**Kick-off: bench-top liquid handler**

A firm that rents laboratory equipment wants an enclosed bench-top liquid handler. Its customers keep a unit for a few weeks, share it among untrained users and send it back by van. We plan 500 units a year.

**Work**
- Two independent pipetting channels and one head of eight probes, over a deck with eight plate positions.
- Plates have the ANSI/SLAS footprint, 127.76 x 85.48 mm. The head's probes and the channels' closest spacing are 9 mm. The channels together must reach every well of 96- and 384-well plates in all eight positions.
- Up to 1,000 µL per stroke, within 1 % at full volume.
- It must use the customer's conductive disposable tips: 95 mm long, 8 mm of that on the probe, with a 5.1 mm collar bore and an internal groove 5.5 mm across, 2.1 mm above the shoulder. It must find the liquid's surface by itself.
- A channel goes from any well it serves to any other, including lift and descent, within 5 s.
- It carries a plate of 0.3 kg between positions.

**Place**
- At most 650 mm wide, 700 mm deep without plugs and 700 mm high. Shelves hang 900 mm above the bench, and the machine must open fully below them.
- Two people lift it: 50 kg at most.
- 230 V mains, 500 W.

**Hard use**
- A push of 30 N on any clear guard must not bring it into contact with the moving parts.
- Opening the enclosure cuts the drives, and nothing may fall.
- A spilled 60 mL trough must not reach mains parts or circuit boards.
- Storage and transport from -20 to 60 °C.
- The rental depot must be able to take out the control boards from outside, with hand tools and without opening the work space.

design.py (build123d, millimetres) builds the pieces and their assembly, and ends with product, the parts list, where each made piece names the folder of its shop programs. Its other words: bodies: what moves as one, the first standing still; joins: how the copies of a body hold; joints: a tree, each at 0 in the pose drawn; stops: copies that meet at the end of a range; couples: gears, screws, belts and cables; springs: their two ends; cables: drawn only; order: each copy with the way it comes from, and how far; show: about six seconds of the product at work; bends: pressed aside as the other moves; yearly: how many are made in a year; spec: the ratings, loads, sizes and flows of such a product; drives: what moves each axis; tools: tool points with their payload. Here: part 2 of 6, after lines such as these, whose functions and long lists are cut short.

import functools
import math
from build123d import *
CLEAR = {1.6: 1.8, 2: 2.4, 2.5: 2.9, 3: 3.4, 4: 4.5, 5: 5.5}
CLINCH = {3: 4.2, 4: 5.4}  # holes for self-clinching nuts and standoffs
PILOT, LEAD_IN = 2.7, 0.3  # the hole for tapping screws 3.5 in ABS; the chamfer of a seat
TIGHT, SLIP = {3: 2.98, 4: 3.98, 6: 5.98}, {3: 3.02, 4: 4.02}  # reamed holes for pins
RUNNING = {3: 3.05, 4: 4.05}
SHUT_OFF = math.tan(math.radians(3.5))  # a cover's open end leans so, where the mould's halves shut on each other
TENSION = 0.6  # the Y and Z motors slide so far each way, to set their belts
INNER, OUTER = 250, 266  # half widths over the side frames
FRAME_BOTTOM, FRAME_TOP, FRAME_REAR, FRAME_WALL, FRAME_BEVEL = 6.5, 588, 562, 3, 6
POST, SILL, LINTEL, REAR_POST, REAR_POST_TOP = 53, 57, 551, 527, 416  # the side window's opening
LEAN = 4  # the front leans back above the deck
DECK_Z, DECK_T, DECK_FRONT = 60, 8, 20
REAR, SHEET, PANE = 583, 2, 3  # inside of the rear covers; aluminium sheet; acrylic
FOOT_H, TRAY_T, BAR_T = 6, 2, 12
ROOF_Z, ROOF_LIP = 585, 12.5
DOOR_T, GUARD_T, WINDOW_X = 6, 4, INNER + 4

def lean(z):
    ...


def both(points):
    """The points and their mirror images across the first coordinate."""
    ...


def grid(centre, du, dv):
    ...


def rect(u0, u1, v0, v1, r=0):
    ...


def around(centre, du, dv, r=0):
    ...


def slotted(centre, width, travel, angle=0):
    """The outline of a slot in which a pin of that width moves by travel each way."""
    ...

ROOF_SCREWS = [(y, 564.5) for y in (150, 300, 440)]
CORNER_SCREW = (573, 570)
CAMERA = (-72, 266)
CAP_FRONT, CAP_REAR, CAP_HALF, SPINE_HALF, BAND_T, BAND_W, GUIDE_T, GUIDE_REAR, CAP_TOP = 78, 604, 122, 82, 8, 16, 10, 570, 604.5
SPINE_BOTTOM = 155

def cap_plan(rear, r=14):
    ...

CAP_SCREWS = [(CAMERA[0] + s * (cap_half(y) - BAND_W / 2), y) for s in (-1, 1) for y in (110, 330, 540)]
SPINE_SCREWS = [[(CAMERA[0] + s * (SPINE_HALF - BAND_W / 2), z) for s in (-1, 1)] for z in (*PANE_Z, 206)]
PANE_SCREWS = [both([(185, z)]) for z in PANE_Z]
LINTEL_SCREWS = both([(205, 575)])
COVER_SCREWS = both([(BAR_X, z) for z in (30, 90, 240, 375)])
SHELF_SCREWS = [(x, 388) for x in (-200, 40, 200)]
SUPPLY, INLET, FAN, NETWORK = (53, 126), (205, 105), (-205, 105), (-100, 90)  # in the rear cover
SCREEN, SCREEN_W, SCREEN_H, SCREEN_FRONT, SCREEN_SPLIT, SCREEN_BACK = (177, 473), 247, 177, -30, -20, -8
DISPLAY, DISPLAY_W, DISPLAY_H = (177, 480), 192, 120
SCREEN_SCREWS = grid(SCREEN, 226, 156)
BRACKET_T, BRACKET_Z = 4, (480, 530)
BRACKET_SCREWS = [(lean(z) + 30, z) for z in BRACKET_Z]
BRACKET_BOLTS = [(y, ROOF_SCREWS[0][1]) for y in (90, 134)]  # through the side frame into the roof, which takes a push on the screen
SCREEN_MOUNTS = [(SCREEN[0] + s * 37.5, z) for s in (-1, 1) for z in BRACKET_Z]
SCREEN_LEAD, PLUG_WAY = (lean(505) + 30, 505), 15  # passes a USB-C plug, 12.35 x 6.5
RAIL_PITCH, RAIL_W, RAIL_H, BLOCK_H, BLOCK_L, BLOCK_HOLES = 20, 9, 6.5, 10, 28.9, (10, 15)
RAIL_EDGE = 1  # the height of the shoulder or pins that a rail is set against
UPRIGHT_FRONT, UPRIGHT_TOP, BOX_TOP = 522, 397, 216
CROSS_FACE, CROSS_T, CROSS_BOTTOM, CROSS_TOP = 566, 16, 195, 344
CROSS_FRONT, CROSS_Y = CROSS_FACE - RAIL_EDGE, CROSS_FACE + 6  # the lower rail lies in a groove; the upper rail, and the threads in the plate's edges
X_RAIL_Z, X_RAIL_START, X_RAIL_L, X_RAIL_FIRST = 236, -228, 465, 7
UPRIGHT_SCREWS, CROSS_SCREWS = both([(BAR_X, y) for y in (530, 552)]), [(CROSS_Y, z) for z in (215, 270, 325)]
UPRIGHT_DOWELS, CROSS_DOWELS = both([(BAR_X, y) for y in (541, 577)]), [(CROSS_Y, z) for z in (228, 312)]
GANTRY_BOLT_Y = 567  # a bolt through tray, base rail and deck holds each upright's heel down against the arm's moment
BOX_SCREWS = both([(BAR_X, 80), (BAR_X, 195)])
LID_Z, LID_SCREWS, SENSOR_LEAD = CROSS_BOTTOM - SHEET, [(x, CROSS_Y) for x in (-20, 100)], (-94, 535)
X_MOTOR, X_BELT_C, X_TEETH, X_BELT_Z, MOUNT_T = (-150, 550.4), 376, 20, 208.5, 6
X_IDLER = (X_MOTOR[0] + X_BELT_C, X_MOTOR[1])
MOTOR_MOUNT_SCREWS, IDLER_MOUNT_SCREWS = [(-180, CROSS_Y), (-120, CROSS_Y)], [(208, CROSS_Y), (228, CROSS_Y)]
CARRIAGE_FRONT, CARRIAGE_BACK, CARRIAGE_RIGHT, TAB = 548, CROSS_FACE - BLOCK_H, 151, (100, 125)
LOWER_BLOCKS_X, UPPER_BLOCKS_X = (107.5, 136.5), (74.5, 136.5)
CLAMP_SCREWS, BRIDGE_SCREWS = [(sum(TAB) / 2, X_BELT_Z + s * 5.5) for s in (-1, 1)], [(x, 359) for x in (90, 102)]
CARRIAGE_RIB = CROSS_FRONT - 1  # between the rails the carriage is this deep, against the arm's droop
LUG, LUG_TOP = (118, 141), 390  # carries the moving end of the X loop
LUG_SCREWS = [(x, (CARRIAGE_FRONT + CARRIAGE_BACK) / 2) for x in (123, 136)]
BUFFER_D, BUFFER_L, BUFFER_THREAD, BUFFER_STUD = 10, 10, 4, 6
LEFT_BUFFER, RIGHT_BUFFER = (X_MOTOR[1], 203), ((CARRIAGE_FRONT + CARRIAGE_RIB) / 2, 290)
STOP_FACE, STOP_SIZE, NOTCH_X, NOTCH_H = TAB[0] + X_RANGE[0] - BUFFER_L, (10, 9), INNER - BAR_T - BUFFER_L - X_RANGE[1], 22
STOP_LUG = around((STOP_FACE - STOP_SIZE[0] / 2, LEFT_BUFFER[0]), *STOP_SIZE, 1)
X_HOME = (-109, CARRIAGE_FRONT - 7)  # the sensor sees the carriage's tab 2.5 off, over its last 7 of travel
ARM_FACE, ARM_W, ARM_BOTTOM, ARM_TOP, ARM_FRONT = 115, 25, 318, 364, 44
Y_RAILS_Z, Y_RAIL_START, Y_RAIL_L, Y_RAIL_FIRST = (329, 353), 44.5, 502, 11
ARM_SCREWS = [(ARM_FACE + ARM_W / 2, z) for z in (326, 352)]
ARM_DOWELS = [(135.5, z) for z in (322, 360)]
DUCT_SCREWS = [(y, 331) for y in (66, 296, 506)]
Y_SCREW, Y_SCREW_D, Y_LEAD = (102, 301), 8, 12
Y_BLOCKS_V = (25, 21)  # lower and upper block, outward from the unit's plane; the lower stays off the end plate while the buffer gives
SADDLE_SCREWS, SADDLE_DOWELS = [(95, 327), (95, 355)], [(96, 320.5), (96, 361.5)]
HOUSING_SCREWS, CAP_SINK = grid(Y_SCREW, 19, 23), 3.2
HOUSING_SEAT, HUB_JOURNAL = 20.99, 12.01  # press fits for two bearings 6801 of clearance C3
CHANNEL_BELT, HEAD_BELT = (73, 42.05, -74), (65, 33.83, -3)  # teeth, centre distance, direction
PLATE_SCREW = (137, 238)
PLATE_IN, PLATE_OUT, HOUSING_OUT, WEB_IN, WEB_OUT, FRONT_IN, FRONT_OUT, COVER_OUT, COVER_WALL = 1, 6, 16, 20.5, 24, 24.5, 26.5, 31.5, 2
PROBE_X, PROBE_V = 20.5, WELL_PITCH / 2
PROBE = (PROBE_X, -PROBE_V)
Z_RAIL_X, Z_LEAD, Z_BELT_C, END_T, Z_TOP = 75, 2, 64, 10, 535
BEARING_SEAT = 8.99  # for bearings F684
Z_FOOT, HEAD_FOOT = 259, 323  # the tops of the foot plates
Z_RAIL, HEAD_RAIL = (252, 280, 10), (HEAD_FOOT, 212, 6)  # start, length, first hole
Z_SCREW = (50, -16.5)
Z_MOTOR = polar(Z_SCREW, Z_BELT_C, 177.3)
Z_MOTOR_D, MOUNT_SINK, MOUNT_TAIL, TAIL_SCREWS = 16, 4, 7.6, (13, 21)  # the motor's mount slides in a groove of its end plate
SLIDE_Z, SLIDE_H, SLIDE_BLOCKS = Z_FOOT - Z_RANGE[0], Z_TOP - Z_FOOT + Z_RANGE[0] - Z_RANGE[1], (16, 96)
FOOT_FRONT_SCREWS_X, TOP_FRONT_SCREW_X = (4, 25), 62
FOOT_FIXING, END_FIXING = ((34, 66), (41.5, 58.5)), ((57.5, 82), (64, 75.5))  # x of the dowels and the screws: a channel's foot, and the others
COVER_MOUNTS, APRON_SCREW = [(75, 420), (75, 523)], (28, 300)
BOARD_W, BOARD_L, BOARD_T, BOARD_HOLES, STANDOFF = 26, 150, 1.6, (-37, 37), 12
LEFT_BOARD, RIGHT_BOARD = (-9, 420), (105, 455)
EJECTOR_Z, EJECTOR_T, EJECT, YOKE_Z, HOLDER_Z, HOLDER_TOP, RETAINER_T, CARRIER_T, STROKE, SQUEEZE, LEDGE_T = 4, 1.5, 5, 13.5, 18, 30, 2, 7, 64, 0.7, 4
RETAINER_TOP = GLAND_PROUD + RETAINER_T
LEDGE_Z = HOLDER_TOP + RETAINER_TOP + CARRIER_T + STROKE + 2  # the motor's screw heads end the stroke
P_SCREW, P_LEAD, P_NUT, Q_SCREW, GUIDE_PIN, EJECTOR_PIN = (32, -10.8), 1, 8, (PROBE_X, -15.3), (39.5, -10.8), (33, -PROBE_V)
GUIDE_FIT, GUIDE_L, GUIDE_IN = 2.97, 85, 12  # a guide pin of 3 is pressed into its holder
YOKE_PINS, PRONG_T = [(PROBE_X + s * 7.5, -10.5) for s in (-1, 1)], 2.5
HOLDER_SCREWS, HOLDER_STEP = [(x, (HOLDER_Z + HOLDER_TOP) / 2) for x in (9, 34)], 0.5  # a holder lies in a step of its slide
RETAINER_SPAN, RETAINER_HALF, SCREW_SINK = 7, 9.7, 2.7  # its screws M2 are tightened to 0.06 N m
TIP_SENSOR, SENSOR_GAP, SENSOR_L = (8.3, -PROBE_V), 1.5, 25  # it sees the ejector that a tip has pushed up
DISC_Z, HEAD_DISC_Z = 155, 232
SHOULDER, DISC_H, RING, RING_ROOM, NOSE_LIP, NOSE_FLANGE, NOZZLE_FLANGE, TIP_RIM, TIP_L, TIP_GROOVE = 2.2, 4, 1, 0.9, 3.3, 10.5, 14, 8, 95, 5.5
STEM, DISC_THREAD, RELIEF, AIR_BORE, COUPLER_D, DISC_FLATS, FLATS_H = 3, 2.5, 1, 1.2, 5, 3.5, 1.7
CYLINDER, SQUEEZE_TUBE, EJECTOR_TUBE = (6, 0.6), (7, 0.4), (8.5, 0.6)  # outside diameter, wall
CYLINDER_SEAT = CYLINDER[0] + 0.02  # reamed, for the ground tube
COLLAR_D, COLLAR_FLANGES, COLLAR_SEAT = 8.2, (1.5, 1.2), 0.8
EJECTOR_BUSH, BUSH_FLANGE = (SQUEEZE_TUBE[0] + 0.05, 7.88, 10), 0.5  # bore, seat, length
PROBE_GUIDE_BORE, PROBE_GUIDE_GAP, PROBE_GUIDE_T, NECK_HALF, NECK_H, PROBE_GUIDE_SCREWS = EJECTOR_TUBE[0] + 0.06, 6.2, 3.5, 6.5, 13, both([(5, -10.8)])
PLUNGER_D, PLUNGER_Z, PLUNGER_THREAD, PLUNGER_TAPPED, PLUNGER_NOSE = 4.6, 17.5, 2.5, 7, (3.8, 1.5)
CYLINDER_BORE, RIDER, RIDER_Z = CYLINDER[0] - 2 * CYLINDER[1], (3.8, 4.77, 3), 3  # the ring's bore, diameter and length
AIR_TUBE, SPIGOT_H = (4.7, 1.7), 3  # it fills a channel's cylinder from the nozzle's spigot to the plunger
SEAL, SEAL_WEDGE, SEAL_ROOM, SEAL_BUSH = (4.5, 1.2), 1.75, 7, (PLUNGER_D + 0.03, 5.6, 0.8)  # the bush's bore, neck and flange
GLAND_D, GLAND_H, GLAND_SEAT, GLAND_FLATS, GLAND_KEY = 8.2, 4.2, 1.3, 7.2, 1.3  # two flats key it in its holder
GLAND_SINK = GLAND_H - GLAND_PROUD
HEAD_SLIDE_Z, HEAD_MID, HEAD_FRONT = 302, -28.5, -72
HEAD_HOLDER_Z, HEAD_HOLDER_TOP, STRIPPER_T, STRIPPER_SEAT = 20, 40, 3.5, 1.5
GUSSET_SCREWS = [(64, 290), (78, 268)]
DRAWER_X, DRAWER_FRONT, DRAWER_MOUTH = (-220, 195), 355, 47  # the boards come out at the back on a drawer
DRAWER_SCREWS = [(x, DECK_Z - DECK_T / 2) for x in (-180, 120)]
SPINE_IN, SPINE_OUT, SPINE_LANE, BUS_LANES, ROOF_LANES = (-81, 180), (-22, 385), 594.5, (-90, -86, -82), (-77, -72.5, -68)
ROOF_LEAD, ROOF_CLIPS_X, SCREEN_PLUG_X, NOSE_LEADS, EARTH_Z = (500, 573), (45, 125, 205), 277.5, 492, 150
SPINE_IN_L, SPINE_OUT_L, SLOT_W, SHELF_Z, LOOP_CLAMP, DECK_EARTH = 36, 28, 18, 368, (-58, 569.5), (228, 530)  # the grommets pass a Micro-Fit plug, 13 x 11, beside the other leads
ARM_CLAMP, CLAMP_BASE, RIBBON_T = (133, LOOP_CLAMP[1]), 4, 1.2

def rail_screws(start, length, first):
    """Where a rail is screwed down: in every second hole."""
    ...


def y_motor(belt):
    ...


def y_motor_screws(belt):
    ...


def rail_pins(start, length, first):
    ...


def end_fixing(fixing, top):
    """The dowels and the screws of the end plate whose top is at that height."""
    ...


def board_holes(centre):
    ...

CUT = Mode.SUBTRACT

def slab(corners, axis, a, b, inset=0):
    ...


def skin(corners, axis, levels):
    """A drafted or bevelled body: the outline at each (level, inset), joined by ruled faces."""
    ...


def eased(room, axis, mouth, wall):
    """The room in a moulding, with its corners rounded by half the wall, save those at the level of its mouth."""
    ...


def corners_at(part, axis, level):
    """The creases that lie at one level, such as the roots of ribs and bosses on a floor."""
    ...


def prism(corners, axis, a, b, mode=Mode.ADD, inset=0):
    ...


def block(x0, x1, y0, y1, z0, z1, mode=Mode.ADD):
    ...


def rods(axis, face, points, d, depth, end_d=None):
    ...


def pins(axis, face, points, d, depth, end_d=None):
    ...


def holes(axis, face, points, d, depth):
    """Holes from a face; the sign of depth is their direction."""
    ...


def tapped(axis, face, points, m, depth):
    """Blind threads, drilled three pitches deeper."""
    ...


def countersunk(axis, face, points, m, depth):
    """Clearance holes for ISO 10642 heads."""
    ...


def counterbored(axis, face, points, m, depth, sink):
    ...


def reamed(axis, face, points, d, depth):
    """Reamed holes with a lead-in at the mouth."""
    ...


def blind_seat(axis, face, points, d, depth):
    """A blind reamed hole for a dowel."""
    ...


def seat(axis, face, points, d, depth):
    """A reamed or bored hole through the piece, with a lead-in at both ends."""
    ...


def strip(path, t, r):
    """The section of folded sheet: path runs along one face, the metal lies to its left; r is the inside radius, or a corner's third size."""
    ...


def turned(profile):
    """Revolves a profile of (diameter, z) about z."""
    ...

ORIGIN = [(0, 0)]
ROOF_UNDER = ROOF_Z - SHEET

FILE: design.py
def make_roof():
    lip = ROOF_LIP / math.cos(math.radians(LEAN))
    with BuildPart() as roof:
        prism(strip([(REAR, 569), (REAR, ROOF_Z), (lean(ROOF_Z) + lip, ROOF_Z, 7), (lean(565) + lip, 565)], SHEET, SHEET), "x", -INNER + 5, INNER - 5)
        prism(strip([(INNER, 557.5), (INNER, ROOF_Z), (-INNER, ROOF_Z), (-INNER, 557.5)], SHEET, SHEET), "y", 67, REAR - 5)
        prism(cap_plan(GUIDE_REAR, 20), "z", ROOF_UNDER, ROOF_Z, CUT, BAND_W)
        holes("z", ROOF_Z, CAP_SCREWS, 4.2, -SHEET)
        holes("y", REAR, LINTEL_SCREWS, CLINCH[3], -SHEET)
        for side in (-1, 1):
            holes("x", side * INNER, ROOF_SCREWS, 4.2, -side * SHEET)
            holes("x", side * INNER, [CORNER_SCREW], CLINCH[3], -side * SHEET)
        holes("x", INNER, BRACKET_BOLTS, CLINCH[4], -SHEET)
        prism(around(ROOF_LEAD, 20, 8, 4), "x", INNER - SHEET, INNER, CUT)  # the screen's lead
    return roof.part


def make_roof_band():
    with BuildPart() as band:
        prism(cap_plan(CAP_REAR), "z", ROOF_Z, ROOF_Z + BAND_T)
        prism(cap_plan(CAP_REAR, 20), "z", ROOF_Z, ROOF_Z + BAND_T, CUT, [BAND_W, BAND_W, 7, BAND_W])
        holes("z", ROOF_Z, CAP_SCREWS, 6, BAND_T)
    return band.part


def make_light_guide():
    with BuildPart() as guide:
        prism(cap_plan(GUIDE_REAR), "z", ROOF_UNDER - GUIDE_T, ROOF_UNDER)
        prism(cap_plan(GUIDE_REAR, 20), "z", ROOF_UNDER - GUIDE_T, ROOF_UNDER, CUT, BAND_W)
        holes("z", ROOF_UNDER, CAP_SCREWS, 7.5, -GUIDE_T)
        block(CAMERA[0], INNER, ROOF_LEAD[0] - 3, ROOF_LEAD[0] + 3, ROOF_UNDER - GUIDE_T, ROOF_UNDER, CUT)  # the screen's lead
    return guide.part


PANEL_TOP = ROOF_UNDER - GUIDE_T
LIGHTS = [(CAMERA[0] + s * 55, CAMERA[1]) for s in (-1, 1)]


def make_camera_panel():
    with BuildPart() as panel:
        prism(cap_plan(GUIDE_REAR), "z", PANEL_TOP - SHEET, PANEL_TOP)
        holes("z", PANEL_TOP, CAP_SCREWS, 4.2, -SHEET)
        holes("z", PANEL_TOP, [CAMERA], 18, -SHEET)
        holes("z", PANEL_TOP, grid(CAMERA, 28, 28), CLINCH[3], -SHEET)
        for light in LIGHTS:
            prism(around(light, 7, 290, 3.5), "z", PANEL_TOP - SHEET, PANEL_TOP, CUT)
    return panel.part


CAP_Z, CAP_WALL, CAP_PARTING = ROOF_Z + BAND_T, 2.2, 602


def cap_room():
    return skin(cap_plan(CAP_REAR), "z", [(CAP_Z, CAP_WALL - 0.2), (CAP_TOP - CAP_WALL, CAP_WALL)])


def make_roof_cap():
    with BuildPart() as cap:
        add(skin(cap_plan(CAP_REAR), "z", [(CAP_Z, 0), (CAP_PARTING - 3.5, -0.15), (CAP_PARTING, -6), (CAP_PARTING + 1.3, -5.95), (CAP_TOP, -3.5)]))
        fillet(corners_at(cap.part, "z", CAP_PARTING - 3.5), CAP_WALL / 2)
        add(eased(cap_room(), "z", CAP_Z, CAP_WALL), mode=CUT)
        pins("z", CAP_Z, CAP_SCREWS, 6.4, CAP_TOP - CAP_Z - 1, 6.8)
        fillet(corners_at(cap.part, "z", CAP_TOP - CAP_WALL), CAP_WALL / 4)
        holes("z", CAP_Z, CAP_SCREWS, PILOT, CAP_TOP - CAP_Z - CAP_WALL)
    return cap.part


SPINE_Y, SPINE_SEAT = REAR + SHEET + BAND_T, REAR + SHEET + STANDOFF


def spine_plan(top):
    return rect(CAMERA[0] - SPINE_HALF, CAMERA[0] + SPINE_HALF, SPINE_BOTTOM, top, 12)


def spine_body(wall):
    return skin(spine_plan(ROOF_Z + 30), "y", [(SPINE_Y, wall), (CAP_REAR - 2 - 0.4 * wall, wall + 0.25), (CAP_REAR - wall, 2.2 + 0.4 * wall)])


def spine_end():
    return slab([(SPINE_Y - 1, ROOF_Z - 0.8), (CAP_REAR + 1, ROOF_Z - 0.3), (CAP_REAR + 1, 640), (SPINE_Y - 1, 640)], "x", -INNER, INNER)


def make_spine():
    """The duct up the back, open at the top under the cap. It comes off from outside, and lays the harness open."""
    bosses = sum(SPINE_SCREWS, [])
    with BuildPart() as spine:
        add(spine_body(0))
        add(spine_body(CAP_WALL), mode=CUT)
        add(spine_end(), mode=CUT)
        pins("y", SPINE_SEAT, bosses, 6.8, CAP_REAR - SPINE_SEAT - 1, 7.1)  # they bear on standoffs
        holes("y", SPINE_SEAT, bosses, CLEAR[3], CAP_REAR - SPINE_SEAT)
    return spine.part


def make_spine_band():
    with BuildPart() as band:
        prism(spine_plan(ROOF_Z + 30), "y", REAR + SHEET, SPINE_Y)
        prism(rect(CAMERA[0] - SPINE_HALF + BAND_W, CAMERA[0] + SPINE_HALF - BAND_W, SPINE_BOTTOM + 8, 640, 4), "y", REAR + SHEET, SPINE_Y, CUT)
        block(-INNER, INNER, REAR, SPINE_Y, ROOF_Z - 0.3, 640, CUT)
        holes("y", SPINE_Y, sum(SPINE_SCREWS, []), 6, -BAND_T)
    return band.part


PANE_BOTTOM, PANE_TOP = UPRIGHT_TOP + 1, 568


def make_spine_plate():
    with BuildPart() as plate:
        prism(rect(CAMERA[0] - SPINE_HALF, CAMERA[0] + SPINE_HALF, PANE_BOTTOM, PANE_TOP, 2), "y", REAR - PANE - SHEET, REAR - PANE)
        holes("y", REAR - PANE, SPINE_SCREWS[0] + SPINE_SCREWS[1], CLEAR[3], -SHEET)
    return plate.part


def make_rear_window():
    with BuildPart() as pane:
        prism(rect(-WINDOW_X - GUARD_T, WINDOW_X + GUARD_T, PANE_BOTTOM, PANE_TOP, 1), "y", REAR - PANE, REAR)
        holes("y", REAR, SPINE_SCREWS[0] + SPINE_SCREWS[1] + sum(PANE_SCREWS, []), 3.8, -PANE)
    return pane.part


def rear_wrap(z0, z1):
    """A rear cover's sheet, with the ends folded forward to meet the side frames."""
    front, back = FRAME_REAR + 0.5, REAR + SHEET
    prism(strip([(OUTER, front), (OUTER, back), (-OUTER, back), (-OUTER, front)], SHEET, SHEET), "z", z0, z1)


def make_rear_cover():
    with BuildPart() as cover:
        rear_wrap(FRAME_BOTTOM, REAR_POST_TOP)
        prism(rect(DRAWER_X[0] - 0.5, DRAWER_X[1] + 0.5, 0, DRAWER_MOUTH, 2), "y", REAR, REAR + SHEET, CUT)
        holes("y", REAR, COVER_SCREWS + DRAWER_SCREWS + grid(SUPPLY, 150, 50) + grid(FAN, 50, 50), CLEAR[4], SHEET)
        holes("y", REAR, PANE_SCREWS[0] + SHELF_SCREWS, CLEAR[3], SHEET)
        holes("y", REAR, SPINE_SCREWS[0] + SPINE_SCREWS[2], CLINCH[3], SHEET)
        holes("y", REAR, [(c[0] + s * 20, c[1]) for c in (INLET, NETWORK) for s in (-1, 1)], CLEAR[3], SHEET)
        holes("y", REAR, [(INLET[0], EARTH_Z)], CLINCH[4], SHEET)  # earth stud
        for slot, length in ((SPINE_IN, SPINE_IN_L), (SPINE_OUT, SPINE_OUT_L)):  # into the spine, and out to the cable shelf
            prism(around(slot, length, SLOT_W, SLOT_W / 2), "y", REAR, REAR + SHEET, CUT)
        prism(around(INLET, 27.5, 47.5, 2), "y", REAR, REAR + SHEET, CUT)  # IEC 60320 C14 with switch and fuse
        prism(around(NETWORK, 28, 16, 1), "y", REAR, REAR + SHEET, CUT)  # RJ45 and USB-A
        for k, length in enumerate((28, 42, 52, 56, 52, 42, 28)):
            prism(around((FAN[0], FAN[1] + 7.5 * (k - 3)), length, 4.5, 2.25), "y", REAR, REAR + SHEET, CUT)
            prism(around((180 + 8 * k, 176), 4.5, 28, 2.25), "y", REAR, REAR + SHEET, CUT)
    return cover.part


def make_rear_lintel():
    with BuildPart() as lintel:
        rear_wrap(LINTEL, ROOF_Z)
        holes("y", REAR, PANE_SCREWS[1] + LINTEL_SCREWS, CLEAR[3], SHEET)
        holes("y", REAR, SPINE_SCREWS[1], CLINCH[3], SHEET)
        for side in (-1, 1):
            holes("x", side * OUTER, [CORNER_SCREW], CLEAR[3], -side * SHEET)
    return lintel.part


def make_cable_shelf():
    with BuildPart() as shelf:
        prism(strip([(557.5, SHELF_Z + 12), (557.5, SHELF_Z), (REAR, SHELF_Z), (REAR, UPRIGHT_TOP)], SHEET, SHEET), "x", -INNER + BAR_T + 1, INNER - BAR_T - 1)
        holes("y", REAR, SHELF_SCREWS, CLINCH[3], -SHEET)
        holes("z", SHELF_Z, [LOOP_CLAMP], CLEAR[3], SHEET)
        prism(around(SPINE_OUT, SPINE_OUT_L, SLOT_W, SLOT_W / 2), "y", REAR - SHEET, REAR, CUT)
    return shelf.part


def make_box_panel():
    front = UPRIGHT_FRONT - SHEET
    with BuildPart() as panel:
        prism(strip([(540, BOX_TOP), (front, BOX_TOP), (front, DECK_Z + 0.3)], SHEET, SHEET), "x", -INNER + BAR_T + 1, INNER - BAR_T - 1)
        block(-INNER + 0.3, INNER - 0.3, front, UPRIGHT_FRONT, DECK_Z + 0.3, BOX_TOP - 6)
        holes("y", front, BOX_SCREWS, CLEAR[4], SHEET)
    return panel.part


def make_box_lid():
    """Shuts the mains box off from the work room, under the X belt. Its lip stands behind the panel, under the panel's flange."""
    front, half = UPRIGHT_FRONT + 0.5, INNER - BAR_T - 0.3
    with BuildPart() as lid:
        prism(strip([(front, BOX_TOP - 6), (front, LID_Z), (REAR - 0.3, LID_Z)], SHEET, SHEET), "x", -half, half)
        holes("z", LID_Z, LID_SCREWS + MOTOR_MOUNT_SCREWS + IDLER_MOUNT_SCREWS, CLEAR[4], SHEET)
        holes("z", LID_Z, [X_HOME], CLEAR[3], SHEET)
        prism(STOP_LUG, "z", LID_Z, CROSS_BOTTOM, CUT, -0.5)
        holes("z", LID_Z, [SENSOR_LEAD], 6, SHEET)
        holes("y", front, CLAMP_SCREWS[:1], 7, SHEET)  # for the belt clamp's driver; the panel covers it
        holes("z", LID_Z, [X_MOTOR], 18, SHEET)  # the motor and the idler's mount shut these two from below
        prism(slotted(X_IDLER, 8, 2), "z", LID_Z, CROSS_BOTTOM, CUT)
    return lid.part


SCREEN_PLAN, SCREEN_WALL = around(SCREEN, SCREEN_W, SCREEN_H, 12), 2.5


def screen_body(face, wall):
    inward = math.copysign(1, SCREEN_SPLIT - face)
    return skin(SCREEN_PLAN, "y", [(SCREEN_SPLIT, wall), (face + inward * (1.5 + 0.6 * wall), wall + 0.25), (face + inward * wall, 1.7 + 0.6 * wall)])


def make_screen_bezel():
    with BuildPart() as bezel:
        add(screen_body(SCREEN_FRONT, 0))
        add(screen_body(SCREEN_FRONT, SCREEN_WALL), mode=CUT)
        pins("y", SCREEN_SPLIT, SCREEN_SCREWS, 6.4, SCREEN_FRONT - SCREEN_SPLIT + 1, 6.8)
        holes("y", SCREEN_SPLIT, SCREEN_SCREWS, PILOT, SCREEN_FRONT - SCREEN_SPLIT + 2)
        prism(around(DISPLAY, DISPLAY_W, DISPLAY_H, 1), "y", SCREEN_FRONT, SCREEN_FRONT + SCREEN_WALL, CUT)
    return bezel.part


def make_screen_back():
    deep = SCREEN_BACK - SCREEN_SPLIT
    with BuildPart() as back:
        add(screen_body(SCREEN_BACK, 0))
        add(screen_body(SCREEN_BACK, SCREEN_WALL), mode=CUT)
        pins("y", SCREEN_SPLIT, SCREEN_SCREWS, 7.4, deep - 1, 7.8)
        holes("y", SCREEN_SPLIT, SCREEN_SCREWS, 4, deep)
        pins("y", SCREEN_SPLIT + 1, SCREEN_MOUNTS, 6.4, deep - 2, 6.8)
        holes("y", SCREEN_BACK, SCREEN_MOUNTS, PILOT, -deep)
        holes("y", SCREEN_BACK, [(SCREEN_PLUG_X, SCREEN_LEAD[1])], PLUG_WAY, -SCREEN_WALL)
    return back.part


def make_screen_bracket():
    x = OUTER + BRACKET_T
    with BuildPart() as bracket:
        prism(strip([(SCREEN_MOUNTS[0][0] - 12, SCREEN_BACK), (x, SCREEN_BACK), (x, 76)], BRACKET_T, BRACKET_T), "z", BRACKET_Z[0] - 12, BRACKET_Z[1] + 12)
        prism([(46, 510), (76, 510), (116, 557, 6), (143, 557, 3), (143, 579, 3), (46, 579, 8)], "x", OUTER, x)
        holes("x", OUTER, BRACKET_BOLTS, CLEAR[4], BRACKET_T)
        holes("y", SCREEN_BACK, SCREEN_MOUNTS, 4.2, BRACKET_T)
        holes("x", OUTER, BRACKET_SCREWS, 4.2, BRACKET_T)
        holes("x", OUTER, [SCREEN_LEAD], PLUG_WAY, BRACKET_T)
    return bracket.part


# ======================================================================================================== X axis and arm

X_RAIL_SCREWS = rail_screws(X_RAIL_START, X_RAIL_L, X_RAIL_FIRST)
Y_RAIL_SCREWS = [(y, z) for z in Y_RAILS_Z for y in rail_screws(Y_RAIL_START, Y_RAIL_L, Y_RAIL_FIRST)]
LOWER_BLOCK_SCREWS = [p for x in LOWER_BLOCKS_X for p in grid((x, X_RAIL_Z), *BLOCK_HOLES)]
UPPER_BLOCK_SCREWS = [p for x in UPPER_BLOCKS_X for p in grid((x, CROSS_Y), *BLOCK_HOLES)]
BRIDGE_Z, MOUNT_Z = CROSS_TOP + BLOCK_H, LID_Z - MOUNT_T
CLAMP_Y = X_MOTOR[1] + 6.7  # the belt's back


def make_upright(side):
    with BuildPart() as upright:
        block(-BAR_T / 2, BAR_T / 2, UPRIGHT_FRONT, REAR, DECK_Z, UPRIGHT_TOP)
        counterbored("x", side * BAR_T / 2, CROSS_SCREWS, 5, -side * BAR_T, 5.5)
        reamed("x", side * BAR_T / 2, CROSS_DOWELS, SLIP[4], -side * BAR_T)
        tapped("z", DECK_Z, [(0, y) for _, y in UPRIGHT_SCREWS[:2]], 4, 10)
        tapped("z", DECK_Z, [(0, GANTRY_BOLT_Y)], 4, 13)
        blind_seat("z", DECK_Z, [(0, y) for _, y in UPRIGHT_DOWELS[:2]], SLIP[4], 10)
        tapped("y", UPRIGHT_FRONT, [(0, z) for _, z in BOX_SCREWS[:2]], 4, 8)
        tapped("y", REAR, [(0, z) for _, z in COVER_SCREWS[1:4]], 4, -8)
        if side > 0:
            holes("x", -BAR_T / 2, [RIGHT_BUFFER], BUFFER_THREAD, BAR_T)
    return upright.part


def make_cross_plate():
    half = INNER - BAR_T
    with BuildPart() as plate:
        block(-half, half, CROSS_FRONT, CROSS_FRONT + CROSS_T, CROSS_BOTTOM, CROSS_TOP)
        block(-half, half, CROSS_FRONT, CROSS_FACE, X_RAIL_Z - RAIL_W / 2, X_RAIL_Z + RAIL_W / 2 + 3, CUT)  # the rail lies on the groove's lower wall; the upper rail follows it
        tapped("y", CROSS_FACE, [(x, X_RAIL_Z) for x in X_RAIL_SCREWS], 3, 6.5)
        tapped("z", CROSS_TOP, [(x, CROSS_Y) for x in X_RAIL_SCREWS], 3, -6.5)
        tapped("z", CROSS_BOTTOM, LID_SCREWS + MOTOR_MOUNT_SCREWS + IDLER_MOUNT_SCREWS, 4, 10)
        for side in (-1, 1):
            tapped("x", side * half, CROSS_SCREWS, 5, -side * 11)
            blind_seat("x", side * half, CROSS_DOWELS, TIGHT[4], -side * 10)
    return plate.part


def make_motor_mount():
    with BuildPart() as mount:
        prism(rect(X_MOTOR[0] - 37, X_MOTOR[0] + 46, 527, CROSS_Y + 6, 3), "z", MOUNT_Z, LID_Z)
        prism(STOP_LUG, "z", LID_Z, LEFT_BUFFER[1] + BUFFER_D / 2)
        holes("x", STOP_FACE, [LEFT_BUFFER], BUFFER_THREAD, -STOP_SIZE[0])
        holes("z", MOUNT_Z, [X_MOTOR], 22.1, MOUNT_T)  # NEMA 17
        countersunk("z", LID_Z, grid(X_MOTOR, 31, 31), 3, -MOUNT_T)
        holes("z", MOUNT_Z, MOTOR_MOUNT_SCREWS, CLEAR[4], MOUNT_T)
        holes("z", MOUNT_Z, [X_HOME], 3, MOUNT_T)
    return mount.part


def make_idler_mount():  # slides in its slots to tighten the belt
    with BuildPart() as mount:
        prism(rect(199, 237, 541, CROSS_Y + 8, 3), "z", MOUNT_Z, LID_Z)
        holes("z", MOUNT_Z, [X_IDLER], 5, MOUNT_T)
        for screw in IDLER_MOUNT_SCREWS:
            prism(around(screw, 8.5, CLEAR[4], CLEAR[4] / 2), "z", MOUNT_Z, LID_Z, CUT)
    return mount.part

def make_x_carriage():
    t = CARRIAGE_BACK - CARRIAGE_FRONT
    edge = [(TAB[0], 197.5, 2), (TAB[1], 197.5, 2), (TAB[1], 222, 5), (CARRIAGE_RIGHT, 222, 2), (CARRIAGE_RIGHT, 366, 2), (LUG[1], 366, 6), (LUG[1], LUG_TOP), (LUG[0], LUG_TOP), (LUG[0], 366, 6),
            (60, 366, 2), (60, 338, 5), (93, 305, 10), (93, 222, 5), (TAB[0], 215, 10)]
    with BuildPart() as carriage:
        prism(edge, "y", CARRIAGE_FRONT, CARRIAGE_BACK)
        prism(rect(93, CARRIAGE_RIGHT, X_RAIL_Z + 13, CROSS_TOP - 1), "y", CARRIAGE_BACK, CARRIAGE_RIB)
        prism(around((NOTCH_X + NOTCH_H / 2, RIGHT_BUFFER[1]), NOTCH_H, NOTCH_H, 5.5), "y", CARRIAGE_FRONT, CARRIAGE_RIB, CUT)
        counterbored("y", CARRIAGE_FRONT, LOWER_BLOCK_SCREWS, 3, t, 4.5)
        holes("y", CARRIAGE_FRONT, CLAMP_SCREWS, CLEAR[3], t)
        countersunk("y", CARRIAGE_FRONT, BRIDGE_SCREWS, 4, t)
        countersunk("y", CARRIAGE_BACK, ARM_SCREWS[1:], 5, -t)
        countersunk("y", CARRIAGE_RIB, ARM_SCREWS[:1], 5, CARRIAGE_FRONT - CARRIAGE_RIB)
        countersunk("y", CARRIAGE_RIB, [Y_SCREW], 4, CARRIAGE_FRONT - CARRIAGE_RIB)
        reamed("y", CARRIAGE_FRONT, ARM_DOWELS, SLIP[4], CARRIAGE_RIB - CARRIAGE_FRONT)
        tapped("z", LUG_TOP, LUG_SCREWS, 3, -8)
    return carriage.part


def make_loop_arm():  # reaches over the cable shelf
    with BuildPart() as plate:
        prism(rect(*LUG, CARRIAGE_FRONT, ARM_CLAMP[1] + 7.5, 2), "z", LUG_TOP, LUG_TOP + SHEET)
        holes("z", LUG_TOP, [*LUG_SCREWS, ARM_CLAMP], CLEAR[3], SHEET)
    return plate.part


def make_x_bridge():  # reaches over to the upper rail
    with BuildPart() as bridge:
        block(60, CARRIAGE_RIGHT, CARRIAGE_BACK, REAR - 0.6, BRIDGE_Z, BRIDGE_Z + 10)
        holes("z", BRIDGE_Z, UPPER_BLOCK_SCREWS, CLEAR[3], 10)
        for x in UPPER_BLOCKS_X:  # the screw heads lie in open steps
            prism(around((x, CROSS_Y + 3), 18, 29, 4), "z", BRIDGE_Z + 3.5, BRIDGE_Z + 10, CUT)
        tapped("y", CARRIAGE_BACK, BRIDGE_SCREWS, 4, 10)
    return bridge.part


def make_belt_clamp():
    with BuildPart() as clamp:
        prism(rect(*TAB, X_BELT_Z - 11, X_BELT_Z + 11, 2), "y", CLAMP_Y, CLAMP_Y + 3)
        holes("y", CLAMP_Y, CLAMP_SCREWS, 3, 3)
    return clamp.part


def make_arm_beam():
    right = ARM_FACE + ARM_W
    with BuildPart() as beam:
        block(ARM_FACE, right, ARM_FRONT, CARRIAGE_FRONT, ARM_BOTTOM, ARM_TOP)
        block(ARM_FACE - RAIL_EDGE, ARM_FACE, ARM_FRONT, CARRIAGE_FRONT, Y_RAILS_Z[0] + RAIL_W / 2, Y_RAILS_Z[1] - RAIL_W / 2)  # both rails are set against this rib
        for y in (80, 185, 306, 403):  # lightened from the right
            prism(rect(y, y + 90, ARM_BOTTOM + 6, ARM_TOP - 6, 7), "x", right - 13, right, CUT)
        tapped("x", ARM_FACE, Y_RAIL_SCREWS, 3, 6.5)
        tapped("x", right, DUCT_SCREWS, 3, -6)
        tapped("y", ARM_FRONT, ARM_SCREWS, 3, 8)
        tapped("y", CARRIAGE_FRONT, ARM_SCREWS, 5, -16)
        blind_seat("y", CARRIAGE_FRONT, ARM_DOWELS, TIGHT[4], -11)
    return beam.part


END_PLATE_T = 3


def make_arm_end_plate():
    right = ARM_FACE + ARM_W
    with BuildPart() as plate:
        prism([(109, ARM_TOP, 3), (right, ARM_TOP, 2), (right, ARM_BOTTOM), (right - 3, ARM_BOTTOM - 3), (right - 3, 293, 2), (94, 293, 3), (94, 307, 5), (109, 330, 5)], "y", ARM_FRONT - END_PLATE_T, ARM_FRONT)
        countersunk("y", ARM_FRONT - END_PLATE_T, ARM_SCREWS, 3, END_PLATE_T)
        holes("y", ARM_FRONT, [Y_SCREW], CLEAR[4], -END_PLATE_T)
    return plate.part


DUCT_WALL, DUCT_Y = 1.6, (46, 516)
DUCT = [(ARM_FACE + ARM_W + u, ARM_BOTTOM + v) for u, v in
        ((0, 22), (0, 0), (15, 0), (15, 34), (15 - DUCT_WALL, 34), (15 - DUCT_WALL, DUCT_WALL), (DUCT_WALL, DUCT_WALL), (DUCT_WALL, 22))]


def make_cable_duct():
    with BuildPart() as duct:
        prism(DUCT, "y", *DUCT_Y)
        holes("x", DUCT[0][0], DUCT_SCREWS, CLEAR[3], DUCT_WALL)
        holes("x", DUCT[2][0], DUCT_SCREWS, 7, -DUCT_WALL)
    return duct.part


# ======================================================================================================== Y carriages

SADDLE_BACK = ARM_FACE - BLOCK_H
SADDLE_BLOCK_SCREWS = [p for v, z in zip(Y_BLOCKS_V, Y_RAILS_Z) for p in grid((-v, z), *BLOCK_HOLES)]


def make_saddle():
    """Joins a unit's Z plate to its two staggered blocks; the rear channel's is turned over."""
    low, high, mid = Y_RAILS_Z[0] - 12, Y_RAILS_Z[1] + 12, sum(Y_RAILS_Z) / 2
    ends = [-v - 11 for v in Y_BLOCKS_V]
    with BuildPart() as saddle:
        prism([(-PLATE_OUT, low), (ends[0], low, 2), (ends[0], mid + 1, 1), (ends[1], mid + 1, 3), (ends[1], high, 2), (-PLATE_OUT, high)], "x", SADDLE_BACK - 4, SADDLE_BACK)
        block(90, SADDLE_BACK, -PLATE_OUT - 6, -PLATE_OUT, low, high)
        countersunk("x", SADDLE_BACK - 4, SADDLE_BLOCK_SCREWS, 3, 4)
        holes("y", -PLATE_OUT, SADDLE_SCREWS, 3, -6)
        reamed("y", -PLATE_OUT, SADDLE_DOWELS, SLIP[3], -6)
    return saddle.part


def make_nut_housing():
    with BuildPart() as housing:
        prism(around(Y_SCREW, 26, 30, 2), "y", 0, HOUSING_OUT - PLATE_OUT)
        seat("y", 0, [Y_SCREW], HOUSING_SEAT, HOUSING_OUT - PLATE_OUT)
        holes("y", 0, HOUSING_SCREWS, 3, HOUSING_OUT - PLATE_OUT)
    return housing.part


HUB_SEAT, HUB_END, HUB_BORE, HUB_THREAD, HUB_TAPPED = 23, 29.5, 8.6, 12, 10.2


def make_nut_hub():
    """Turns in the housing's bearings, with the pulley outside and the lead screw's nut inside; z runs outward from the unit's plane."""
    root = HUB_END - HUB_TAPPED
    with BuildPart() as hub:
        turned([(HUB_BORE, 3.5), (11.4, 3.5), (12, 3.8), (12, 4.9), (11.5, 4.9), (11.5, PLATE_OUT),  # groove for DIN 471 12 x 1
                (HUB_JOURNAL, PLATE_OUT), (HUB_JOURNAL, HOUSING_OUT), (14.4, HOUSING_OUT), (14.4, 18.5), (18, 18.5), (18, HUB_SEAT), (16.05, HUB_SEAT), (16.05, HUB_END - 0.4), (15.2, HUB_END),
                (HUB_THREAD, HUB_END), (HUB_THREAD, root), (HUB_THREAD - 1, root), (HUB_THREAD - 1, root - 2), (HUB_BORE, root - 2.7)])  # M12 x 1
    return hub.part


def make_motor_plate(belt):
    """Closes the nut housing and carries the Y motor. The head's has the motor beside the screw and a window below."""
    channel = belt == CHANNEL_BELT
    edge = [(89, 228, 2), (152, 228, 2), *([(152, 266, 2), (132, 266, 3), (132, 316, 2)] if channel else [(152, 316, 2)]), (89, 316, 2)]
    with BuildPart() as plate:
        prism(edge, "y", 0, SHEET)
        holes("y", 0, [Y_SCREW], 19.4, SHEET)
        for centre, width in ((y_motor(belt), 12.2), *[(screw, CLEAR[3]) for screw in y_motor_screws(belt)]):
            prism(slotted(centre, width, TENSION, belt[2]), "y", 0, SHEET, CUT)
        holes("y", 0, HOUSING_SCREWS, CLEAR[3], SHEET)
        holes("y", 0, [PLATE_SCREW], CLEAR[4], SHEET)
        if not channel:
            holes("y", 0, [(116, 257)], 44, SHEET)
    return plate.part


def z_plate_holes(rail, foot_fixing, foot):
    t = PLATE_OUT - PLATE_IN
    dowels, screws = [low + high for low, high in zip(end_fixing(foot_fixing, foot), end_fixing(END_FIXING, Z_TOP + END_T))]
    holes("y", -PLATE_IN, [Y_SCREW], 19.4, -t)
    holes("y", -PLATE_IN, board_holes(RIGHT_BOARD) + [(Z_RAIL_X, z) for z in rail_screws(*rail)], 3, -t)
    countersunk("y", -PLATE_IN, SADDLE_SCREWS, 3, -t)
    counterbored("y", -PLATE_IN, HOUSING_SCREWS + screws, 3, -t, CAP_SINK)
    reamed("y", -PLATE_IN, SADDLE_DOWELS + dowels, TIGHT[3], -t)
    reamed("y", -PLATE_OUT, rail_pins(*rail), TIGHT[3], t)


def end_plate_holes(fixing, top):
    dowels, screws = end_fixing(fixing, top)
    blind_seat("y", -PLATE_OUT, dowels, SLIP[3], -6)
    tapped("y", -PLATE_OUT, screws, 3, -7)


Z_PLATE_RIGHT = [(94, 284, 4), (116, 284, 2), (116, 317, 1), (107, 317, 3), (107, 372, 4), (122, 372, 2), (122, Z_TOP + END_T, 2), (53, Z_TOP + END_T, 2)]


def make_z_plate():
    with BuildPart() as plate:
        prism([(53, Z_FOOT, 3), (30, Z_FOOT, 2), (30, Z_FOOT - END_T, 2), (70, Z_FOOT - END_T, 3), (70, 235, 2), (94, 235, 2), *Z_PLATE_RIGHT], "y", -PLATE_OUT, -PLATE_IN)
        z_plate_holes(Z_RAIL, FOOT_FIXING, Z_FOOT)
    return plate.part


def make_head_z_plate():
    with BuildPart() as plate:
        prism([(53, 300, 4), (80, 250, 6), (80, 235, 2), (94, 235, 2), *Z_PLATE_RIGHT], "y", -PLATE_OUT, -PLATE_IN)
        z_plate_holes(HEAD_RAIL, END_FIXING, HEAD_FOOT)
        holes("y", -PLATE_IN, GUSSET_SCREWS, 3, PLATE_IN - PLATE_OUT)
    return plate.part


# ======================================================================================================== Channels


def mirrored(part):
    """The rear channel's piece."""
    with BuildPart() as other:
        add(part.mirror(Plane.XZ))
    return other.part


def beside(motor, distances, toward=1):
    """Places on the line from a Z motor to its screw, which lies toward +x or -x."""
    return [(motor[0] + toward * s, motor[1]) for s in distances]


Z_MOTOR_SCREWS = (-6.5, 6.5)


def make_z_motor_mount():
    with BuildPart() as mount:
        prism(rect(-9.7, TAIL_SCREWS[1] + 4.5, -MOUNT_TAIL / 2, MOUNT_TAIL / 2, 3), "z", 0, SHEET)
        pins("z", 0, ORIGIN, 13, SHEET)
        holes("z", 0, ORIGIN, 7.1, SHEET)
        holes("z", 0, beside((0, 0), Z_MOTOR_SCREWS), 2.2, SHEET)
        for screw in beside((0, 0), TAIL_SCREWS):
            prism(slotted(screw, CLEAR[3], TENSION), "z", 0, SHEET, CUT)
    return mount.part


def z_motor_way(motor, toward, far, side):
    """In an end plate: the slot through which the Z motor stands, and the groove and threads for its mount in the far face."""
    (x0, y), (x1, _) = beside(motor, (-18, TAIL_SCREWS[1] + 5.6), toward)
    prism(slotted(motor, Z_MOTOR_D + 0.4, TENSION), "z", far, far + side * END_T, CUT)
    prism(rect(x0, x1, y - MOUNT_TAIL / 2 - 0.2, y + MOUNT_TAIL / 2 + 0.2, 3), "z", far, far + side * MOUNT_SINK, CUT)
    holes("z", far, beside(motor, TAIL_SCREWS, toward), 3, side * END_T)


def make_foot_plate():
    """Carries the Z motor and the screw's fixed bearings; the probe's guide stands in the notch."""
    low, mid = Z_FOOT - END_T, Z_FOOT - END_T / 2
    left, right, deep = PROBE_X - NECK_HALF - 0.5, PROBE_X + NECK_HALF + 0.5, -PROBE_V - NECK_HALF - 0.5
    with BuildPart() as plate:
        prism([(-25, -PLATE_OUT + 2.5, 3), (-25, -FRONT_IN, 3), (70, -FRONT_IN), (70, -PLATE_OUT), (right, -PLATE_OUT), (right, deep, 3), (left, deep, 3), (left, -PLATE_OUT + 2.5)], "z", low, Z_FOOT)
        seat("z", low, [Z_SCREW], BEARING_SEAT, END_T)
        z_motor_way(Z_MOTOR, 1, low, 1)
        holes("z", low, at_probe(PROBE_GUIDE_SCREWS), 3, END_T)
        end_plate_holes(FOOT_FIXING, Z_FOOT)
        tapped("y", -FRONT_IN, [(x, mid) for x in FOOT_FRONT_SCREWS_X], 3, 4.8)
    return plate.part


def at_probe(points):
    return [(PROBE_X + x, y - PROBE_V) for x, y in points]


def make_probe_guide():
    """The ejector tube runs in it, and a paddle's socket enters it from below. It is open toward the other channel, and is tightened under the foot plate with the slide down."""
    edge, low = PROBE_V - PLATE_IN, -PROBE_GUIDE_T
    with BuildPart() as guide:
        prism(rect(-9, 9, -15, edge, 2), "z", low, 0)
        prism([(-NECK_HALF, -NECK_HALF, 3), (NECK_HALF, -NECK_HALF, 3), (NECK_HALF, edge), (-NECK_HALF, edge)], "z", 0, NECK_H)
        seat("z", NECK_H, ORIGIN, PROBE_GUIDE_BORE, low - NECK_H)
        block(-PROBE_GUIDE_GAP / 2, PROBE_GUIDE_GAP / 2, 0, edge, low, NECK_H, CUT)
        holes("z", low, PROBE_GUIDE_SCREWS, CLEAR[3], PROBE_GUIDE_T)
    return guide.part


def make_top_plate():
    mid = Z_TOP + END_T / 2
    with BuildPart() as plate:
        block(43, 86, -FRONT_IN, -PLATE_OUT, Z_TOP, Z_TOP + END_T)
        seat("z", Z_TOP, [Z_SCREW], BEARING_SEAT, END_T)
        end_plate_holes(END_FIXING, Z_TOP + END_T)
        tapped("y", -FRONT_IN, [(TOP_FRONT_SCREW_X, mid)], 3, 5)
    return plate.part


FRONT_SCREWS = [(x, Z_FOOT - END_T / 2) for x in FOOT_FRONT_SCREWS_X] + [(TOP_FRONT_SCREW_X, Z_TOP + END_T / 2)]


def make_front_plate():
    low, top = Z_FOOT - END_T, Z_TOP + END_T
    with BuildPart() as plate:
        prism([(-10, low, 1), (63, low, 1), (63, 385, 3), (80, 385, 2), (80, top, 2), (26, top, 5), (-22, 500, 5), (-22, 298, 2), (-10, 298, 1)], "y", 0, SHEET)
        holes("y", 0, [(-12.5, z) for z in (325, 347, 369)], 15, SHEET)
        prism(rect(-19, -3, 304, 310, 3), "y", 0, SHEET, CUT)
        prism(rect(40, 54, 264, 294, 1), "y", 0, SHEET, CUT)
        for x in (41.5, 52):
            prism(around((x, 258), 8, 3, 1), "y", 0, SHEET, CUT)
        holes("y", 0, [(4, 264), (2.5, 278), (3, 300)], 3.2, SHEET)
        holes("y", 0, [(25, 263)], 2.2, SHEET)
        for z in (274, 297):  # two windows with a bar across
            add(rods("y", 0, [(15, z)], 16, SHEET)[0] - slab(around((15, z), 2, 20), "y", 0, SHEET), mode=CUT)
        holes("y", 0, FRONT_SCREWS, CLEAR[3], SHEET)
        holes("y", 0, [*COVER_MOUNTS, APRON_SCREW, *board_holes(LEFT_BOARD)], CLINCH[3], SHEET)
    return plate.part


Z_NUT_Z, Z_NUT_L = 3, 12
SLIDE_BLOCK_SCREWS = [p for z in SLIDE_BLOCKS for p in grid((Z_RAIL_X, z), *BLOCK_HOLES[::-1])]


def make_slide():
    pad = (Z_RAIL_X - 11.5, Z_RAIL_X + 11.5)
    boss = (Z_SCREW[0] - 7, Z_SCREW[0] + 7)
    with BuildPart() as slide:
        prism([(5, HOLDER_Z, 2), (boss[0], HOLDER_Z, 3), (boss[0], Z_NUT_Z), (boss[1] + 1, Z_NUT_Z, 3), (boss[1] + 1, 0), (pad[1], 0), (pad[1], SLIDE_H), (pad[0], SLIDE_H),
               (pad[0], LEDGE_Z + LEDGE_T, 4), (20, LEDGE_Z + LEDGE_T), (20, 48, 6), (5, 34, 4)], "y", -WEB_OUT, -WEB_IN)
        block(*pad, -WEB_IN, -PLATE_OUT - BLOCK_H, 0, SLIDE_H)
        block(*boss, -WEB_IN, -9, Z_NUT_Z, Z_NUT_Z + Z_NUT_L)
        block(20, 44, -WEB_IN, -0.8, LEDGE_Z, LEDGE_Z + LEDGE_T)
        prism(rect(0, 47.5, HOLDER_Z - 2, HOLDER_TOP, 3), "y", -WEB_IN - HOLDER_STEP, -WEB_IN, CUT)
        prism(around((Z_SCREW[0], Z_NUT_Z + Z_NUT_L + 4), 8, 8, 2), "y", -WEB_OUT, -WEB_IN, CUT)  # the tap runs out here
        holes("z", Z_NUT_Z, [Z_SCREW], 10, Z_NUT_L)  # M10 x 1
        holes("z", LEDGE_Z, [P_SCREW], 15.1, LEDGE_T)  # NEMA 8
        holes("z", LEDGE_Z, grid(P_SCREW, 15.4, 15.4), 2.2, LEDGE_T)
        counterbored("y", -WEB_OUT, SLIDE_BLOCK_SCREWS, 3, 8, 4.5)
        countersunk("y", -WEB_OUT, HOLDER_SCREWS, 3, WEB_OUT - WEB_IN - HOLDER_STEP)
    return slide.part


Q_MOTOR_SCREWS = [(Q_SCREW[0] + s * 4.5, Q_SCREW[1]) for s in (-1, 1)]
RETAINER_SCREWS = [(PROBE_X + s * RETAINER_SPAN, -PROBE_V) for s in (-1, 1)]
# A gland's room and the slot for its flats: from x, to x, depth
GLAND_ROOMS = [(PROBE_X - w / 2, PROBE_X + w / 2, deep) for w, deep in ((GLAND_D + 0.6, GLAND_SINK - GLAND_KEY + 0.2), (GLAND_FLATS + 0.06, GLAND_SINK))]


def holder_holes(bottom, top, probes_at, retainer_screws, guide_pins, ejector_pins, sensor):
    """What a channel's holder and the head's block have alike."""
    holes("z", top - GLAND_SINK, probes_at, CYLINDER_SEAT, bottom - top + GLAND_SINK)
    tapped("z", top, retainer_screws, 2, -7)
    seat("z", bottom, guide_pins, GUIDE_FIT, top - bottom)
    tapped("z", bottom, ejector_pins, 3, 7.5)
    holes("z", bottom, [sensor], 4.1, top - bottom)


def make_cylinder_holder():
    """Insulates the probe, which is the electrode that finds the liquid."""
    high = HOLDER_TOP - HOLDER_Z
    with BuildPart() as holder:
        prism([(5, -WEB_IN - HOLDER_STEP), (43, -WEB_IN - HOLDER_STEP, 1), (43, -0.3, 2), (5, -0.3, 2)], "z", HOLDER_Z, HOLDER_TOP)
        for x0, x1, deep in GLAND_ROOMS:
            prism(rect(x0, x1, -PROBE_V - GLAND_D / 2 - 0.3, 5, 3), "z", HOLDER_TOP - deep, HOLDER_TOP, CUT)
        holder_holes(HOLDER_Z, HOLDER_TOP, [PROBE], RETAINER_SCREWS, [GUIDE_PIN], [EJECTOR_PIN], TIP_SENSOR)
        holes("z", HOLDER_TOP, [Q_SCREW], CLEAR[3], -high)
        holes("z", HOLDER_TOP, [Q_SCREW], 4.1, -1)
        counterbored("z", HOLDER_Z, Q_MOTOR_SCREWS, 1.6, high, high - 4)
        seat("z", HOLDER_Z, YOKE_PINS, RUNNING[3], high)
        tapped("y", -WEB_IN - HOLDER_STEP, HOLDER_SCREWS, 3, 8)
    return holder.part


def make_seal_retainer():
    """Bridges the probe's gland and clamps it in its holder, carries the level signal to it, and holds the seal's bush down."""
    with BuildPart() as retainer:
        prism(rect(-RETAINER_HALF, RETAINER_HALF, -5.4, GLAND_D / 2, 2), "z", 0, RETAINER_T)
        holes("z", 0, ORIGIN, SEAL_BUSH[1] + 0.2, RETAINER_T)
        holes("z", 0, both([(RETAINER_SPAN, 0)]), 2.2, RETAINER_T)
    return retainer.part


def make_squeeze_yoke():
    """Runs on its own two pins. Its prongs bear on the collar at both sides of the probe's axis, so they push the sleeve and don't bend it.
    It is of laminate, and keeps the motor off the electrode."""
    t, root = HOLDER_Z - YOKE_Z, -9.1
    right = [(4.5, -19.5, 3), (10.8, -13.5, 3), (10.8, -7.5, 3), (7.5, -5, 2), (7.5, -1, 1)]
    with BuildPart() as yoke:
        prism([(PROBE_X + s * u, v, r) for s in (1, -1) for u, v, r in right[::s]], "z", 0, t)
        prism(rect(PROBE_X - 4.5, PROBE_X + 4.5, root, 5, 2), "z", PRONG_T, t, CUT)
        prism(rect(PROBE_X - 3.6, PROBE_X + 3.6, root, 5, 2), "z", 0, t, CUT)
        holes("z", 0, [Q_SCREW], 3, t)
        reamed("z", t, YOKE_PINS, TIGHT[3], -t)
    return yoke.part


EJECTOR_BORE = EJECTOR_TUBE[0] - 2 * EJECTOR_TUBE[1]


def make_ejector_plate():
    """It stops 1 short of the plane, where the other channel passes."""
    with BuildPart() as plate:
        prism(rect(5.5, 37.5, -10.5, -1, 2), "z", 0, EJECTOR_T)
        holes("z", 0, [PROBE], EJECTOR_BUSH[1] + 0.1, EJECTOR_T)
        prism(around((PROBE_X, 0), 5, 4), "z", 0, EJECTOR_T, CUT)
        holes("z", 0, [EJECTOR_PIN], 4.25, EJECTOR_T)
    return plate.part


def carrier_holes(probes_at, retainer_screws, nut_at, nut, guide_pins):
    """The plungers' screws have play: they are tightened with each plunger in its gland."""
    counterbored("z", CARRIER_T, probes_at, PLUNGER_THREAD, -CARRIER_T, SCREW_SINK)
    holes("z", 0, [screw for screw in retainer_screws if screw[0] > PROBE_X], 4.4, CARRIER_T)
    holes("z", 0, [nut_at], nut, CARRIER_T)  # a pitch of 1
    seat("z", 0, guide_pins, RUNNING[3], CARRIER_T)


def make_piston_carrier():
    with BuildPart() as carrier:
        prism([(16.5, -1, 2), (43, -1, 2), (43, -20, 2), (26.9, -20, 2), (26.9, -9.2, 2.5), (16.5, -9.2, 2)], "z", 0, CARRIER_T)
        carrier_holes([PROBE], RETAINER_SCREWS, P_SCREW, P_NUT, [GUIDE_PIN])
    return carrier.part


COVER_PLAN = [(-25, 290), (-25, 509, 10), (28, 559, 10), (128, 559, 5), (128, 290)]
COVER_WAIST, FACET_X, FACET_SLOPE = 379, 47, 5


def cover_shell(wall):
    face = -COVER_OUT + wall
    return skin(COVER_PLAN, "y", [(-PLATE_IN, wall), (face + 3.5 - 0.6 * wall, wall + 0.5), (face, 4 + 0.4 * wall)])


def cover_facet(wall):
    """The wedge by which the face falls back toward the right, and all that lies above the facet's ledge."""
    face, ledge = -COVER_OUT + wall, COVER_WAIST + 5 - 1.1 * wall
    back = face + 90 * math.tan(math.radians(FACET_SLOPE))
    return [slab([(FACET_X, face), (FACET_X + 90, back), (FACET_X + 90, face - 1), (FACET_X, face - 1)], "z", 280, 570),
            slab([(face - 2, ledge - 0.4), (face + 34, ledge + 2), (face + 34, 571), (face - 2, 571)], "x", -40, 140)]


def cover_body(wall):
    """A channel cover's outside, or with a wall the room in it: the upper right of its face falls back as a facet."""
    wedge, above = cover_facet(wall)
    return cover_shell(wall) - (wedge & above)


def cover_end():
    low = COVER_WAIST - 0.5
    return slab([(-COVER_OUT - 1, low), (0, low + (COVER_OUT + 1) * SHUT_OFF), (0, 280), (-COVER_OUT - 1, 280)], "x", -30, 135)


def make_channel_cover():
    with BuildPart() as cover:
        add(cover_body(0))
        for cut in cover_facet(COVER_WALL):  # the room behind the facet, and that under its ledge
            add(eased(cover_shell(COVER_WALL) - cut, "y", -PLATE_IN, COVER_WALL), mode=CUT)
        add(cover_end(), mode=CUT)
        prism([(-5, COVER_WAIST + 1), (-5, 303, 4), (80, 303, 4), (101, COVER_WAIST + 1)], "y", -COVER_OUT, -COVER_OUT + COVER_WALL)
        pins("y", -FRONT_OUT, COVER_MOUNTS, 8, -1.5)
        holes("y", -FRONT_OUT, COVER_MOUNTS, CLEAR[3], -4)
        holes("y", -FRONT_OUT, COVER_MOUNTS, CLINCH[3] + 0.3, -1.05)
        holes("y", -FRONT_OUT - 2, COVER_MOUNTS, 6.2, -3)
    return cover.part


# ======================================================================================================== Probes


def make_tube(size, length):
    with BuildPart() as tube:
        pins("z", 0, ORIGIN, size[0], length)
        holes("z", 0, ORIGIN, size[0] - 2 * size[1], length)
    return tube.part


COLLAR_Z = YOKE_Z - COLLAR_FLANGES[0]


def probe_lengths(rise, holder_top, sleeve_top, ejector_top):
    """Cylinder, squeeze tube and ejector tube, for a slide that stands so far above its stop discs."""
    return [round(rise + length, 2) for length in (holder_top - GLAND_SINK + GLAND_SEAT - NOZZLE_FLANGE, sleeve_top - NOSE_FLANGE, ejector_top - TIP_RIM + EJECT)]


CHANNEL_TUBES = probe_lengths(SLIDE_Z - DISC_Z, HOLDER_TOP, COLLAR_Z + COLLAR_SEAT, EJECTOR_Z - BUSH_FLANGE)
HEAD_TUBES = probe_lengths(HEAD_SLIDE_Z - HEAD_DISC_Z, HEAD_HOLDER_TOP, HEAD_HOLDER_Z, EJECTOR_Z + STRIPPER_SEAT)
PLUNGER_L = round(HEAD_SLIDE_Z + HEAD_HOLDER_TOP + RETAINER_TOP - HEAD_DISC_Z - PLUNGER_Z, 2)
AIR_TUBE_L = round(CHANNEL_TUBES[0] - HEAD_TUBES[0], 2)


def make_ejector_tube():
    """A channel's, with a seat for a bush at each end."""
    length, (_, d, deep) = CHANNEL_TUBES[2], EJECTOR_BUSH
    with BuildPart() as tube:
        add(make_tube(EJECTOR_TUBE, length))
        holes("z", 0, ORIGIN, d, deep)
        holes("z", length, ORIGIN, d, -deep)
    return tube.part


def make_ejector_bush():
    """A pair is pressed into the tube, and the reamer is passed through both once more."""
    bore, d, length = EJECTOR_BUSH
    rim, tight = EJECTOR_TUBE[0] - 0.1, d + 0.08
    with BuildPart() as bush:
        turned([(bore + 0.4, 0), (rim, 0), (rim, BUSH_FLANGE), (tight, BUSH_FLANGE), (tight, length - 0.2), (d - 0.1, length), (bore, length), (bore, 0.2)])
    return bush.part


def make_nozzle():
    """Its spigot is welded into the cylinder. The stop disc screws up to a shoulder, with thread sealant.
    It is of cold-drawn bar, so that its stem bears 40 N at a paddle's pads."""
    top, neck, flange, spigot = NOZZLE_FLANGE + SPIGOT_H, DISC_THREAD - 0.6, CYLINDER[0] - 0.2, CYLINDER_BORE - 0.06
    with BuildPart() as nozzle:
        turned([(AIR_BORE, 0.2), (2, 0.2), (DISC_THREAD, 0.45), (DISC_THREAD, DISC_H - RELIEF), (neck, DISC_H - RELIEF), (neck, DISC_H), (STEM, DISC_H),
                (STEM, NOZZLE_FLANGE - 1), (flange, NOZZLE_FLANGE - 1), (flange, NOZZLE_FLANGE), (spigot, NOZZLE_FLANGE), (spigot, top - 0.3), (spigot - 0.6, top), (AIR_BORE, top)])
    return nozzle.part


def make_stop_disc():
    """The tip's shoulder is drawn up against its step, whose chamfer leads it into the tip. A key on the flats tightens it to 0.05 N m."""
    with BuildPart() as disc:
        turned([(DISC_THREAD, 0), (3.4, 0), (4, 0.3), (4, SHOULDER), (COUPLER_D - 0.5, SHOULDER), (COUPLER_D, SHOULDER + 0.25), (COUPLER_D, DISC_H), (DISC_THREAD, DISC_H)])
        for side in (-1, 1):
            block(side * DISC_FLATS / 2, side * COUPLER_D, -COUPLER_D, COUPLER_D, 0, FLATS_H, CUT)
    return disc.part
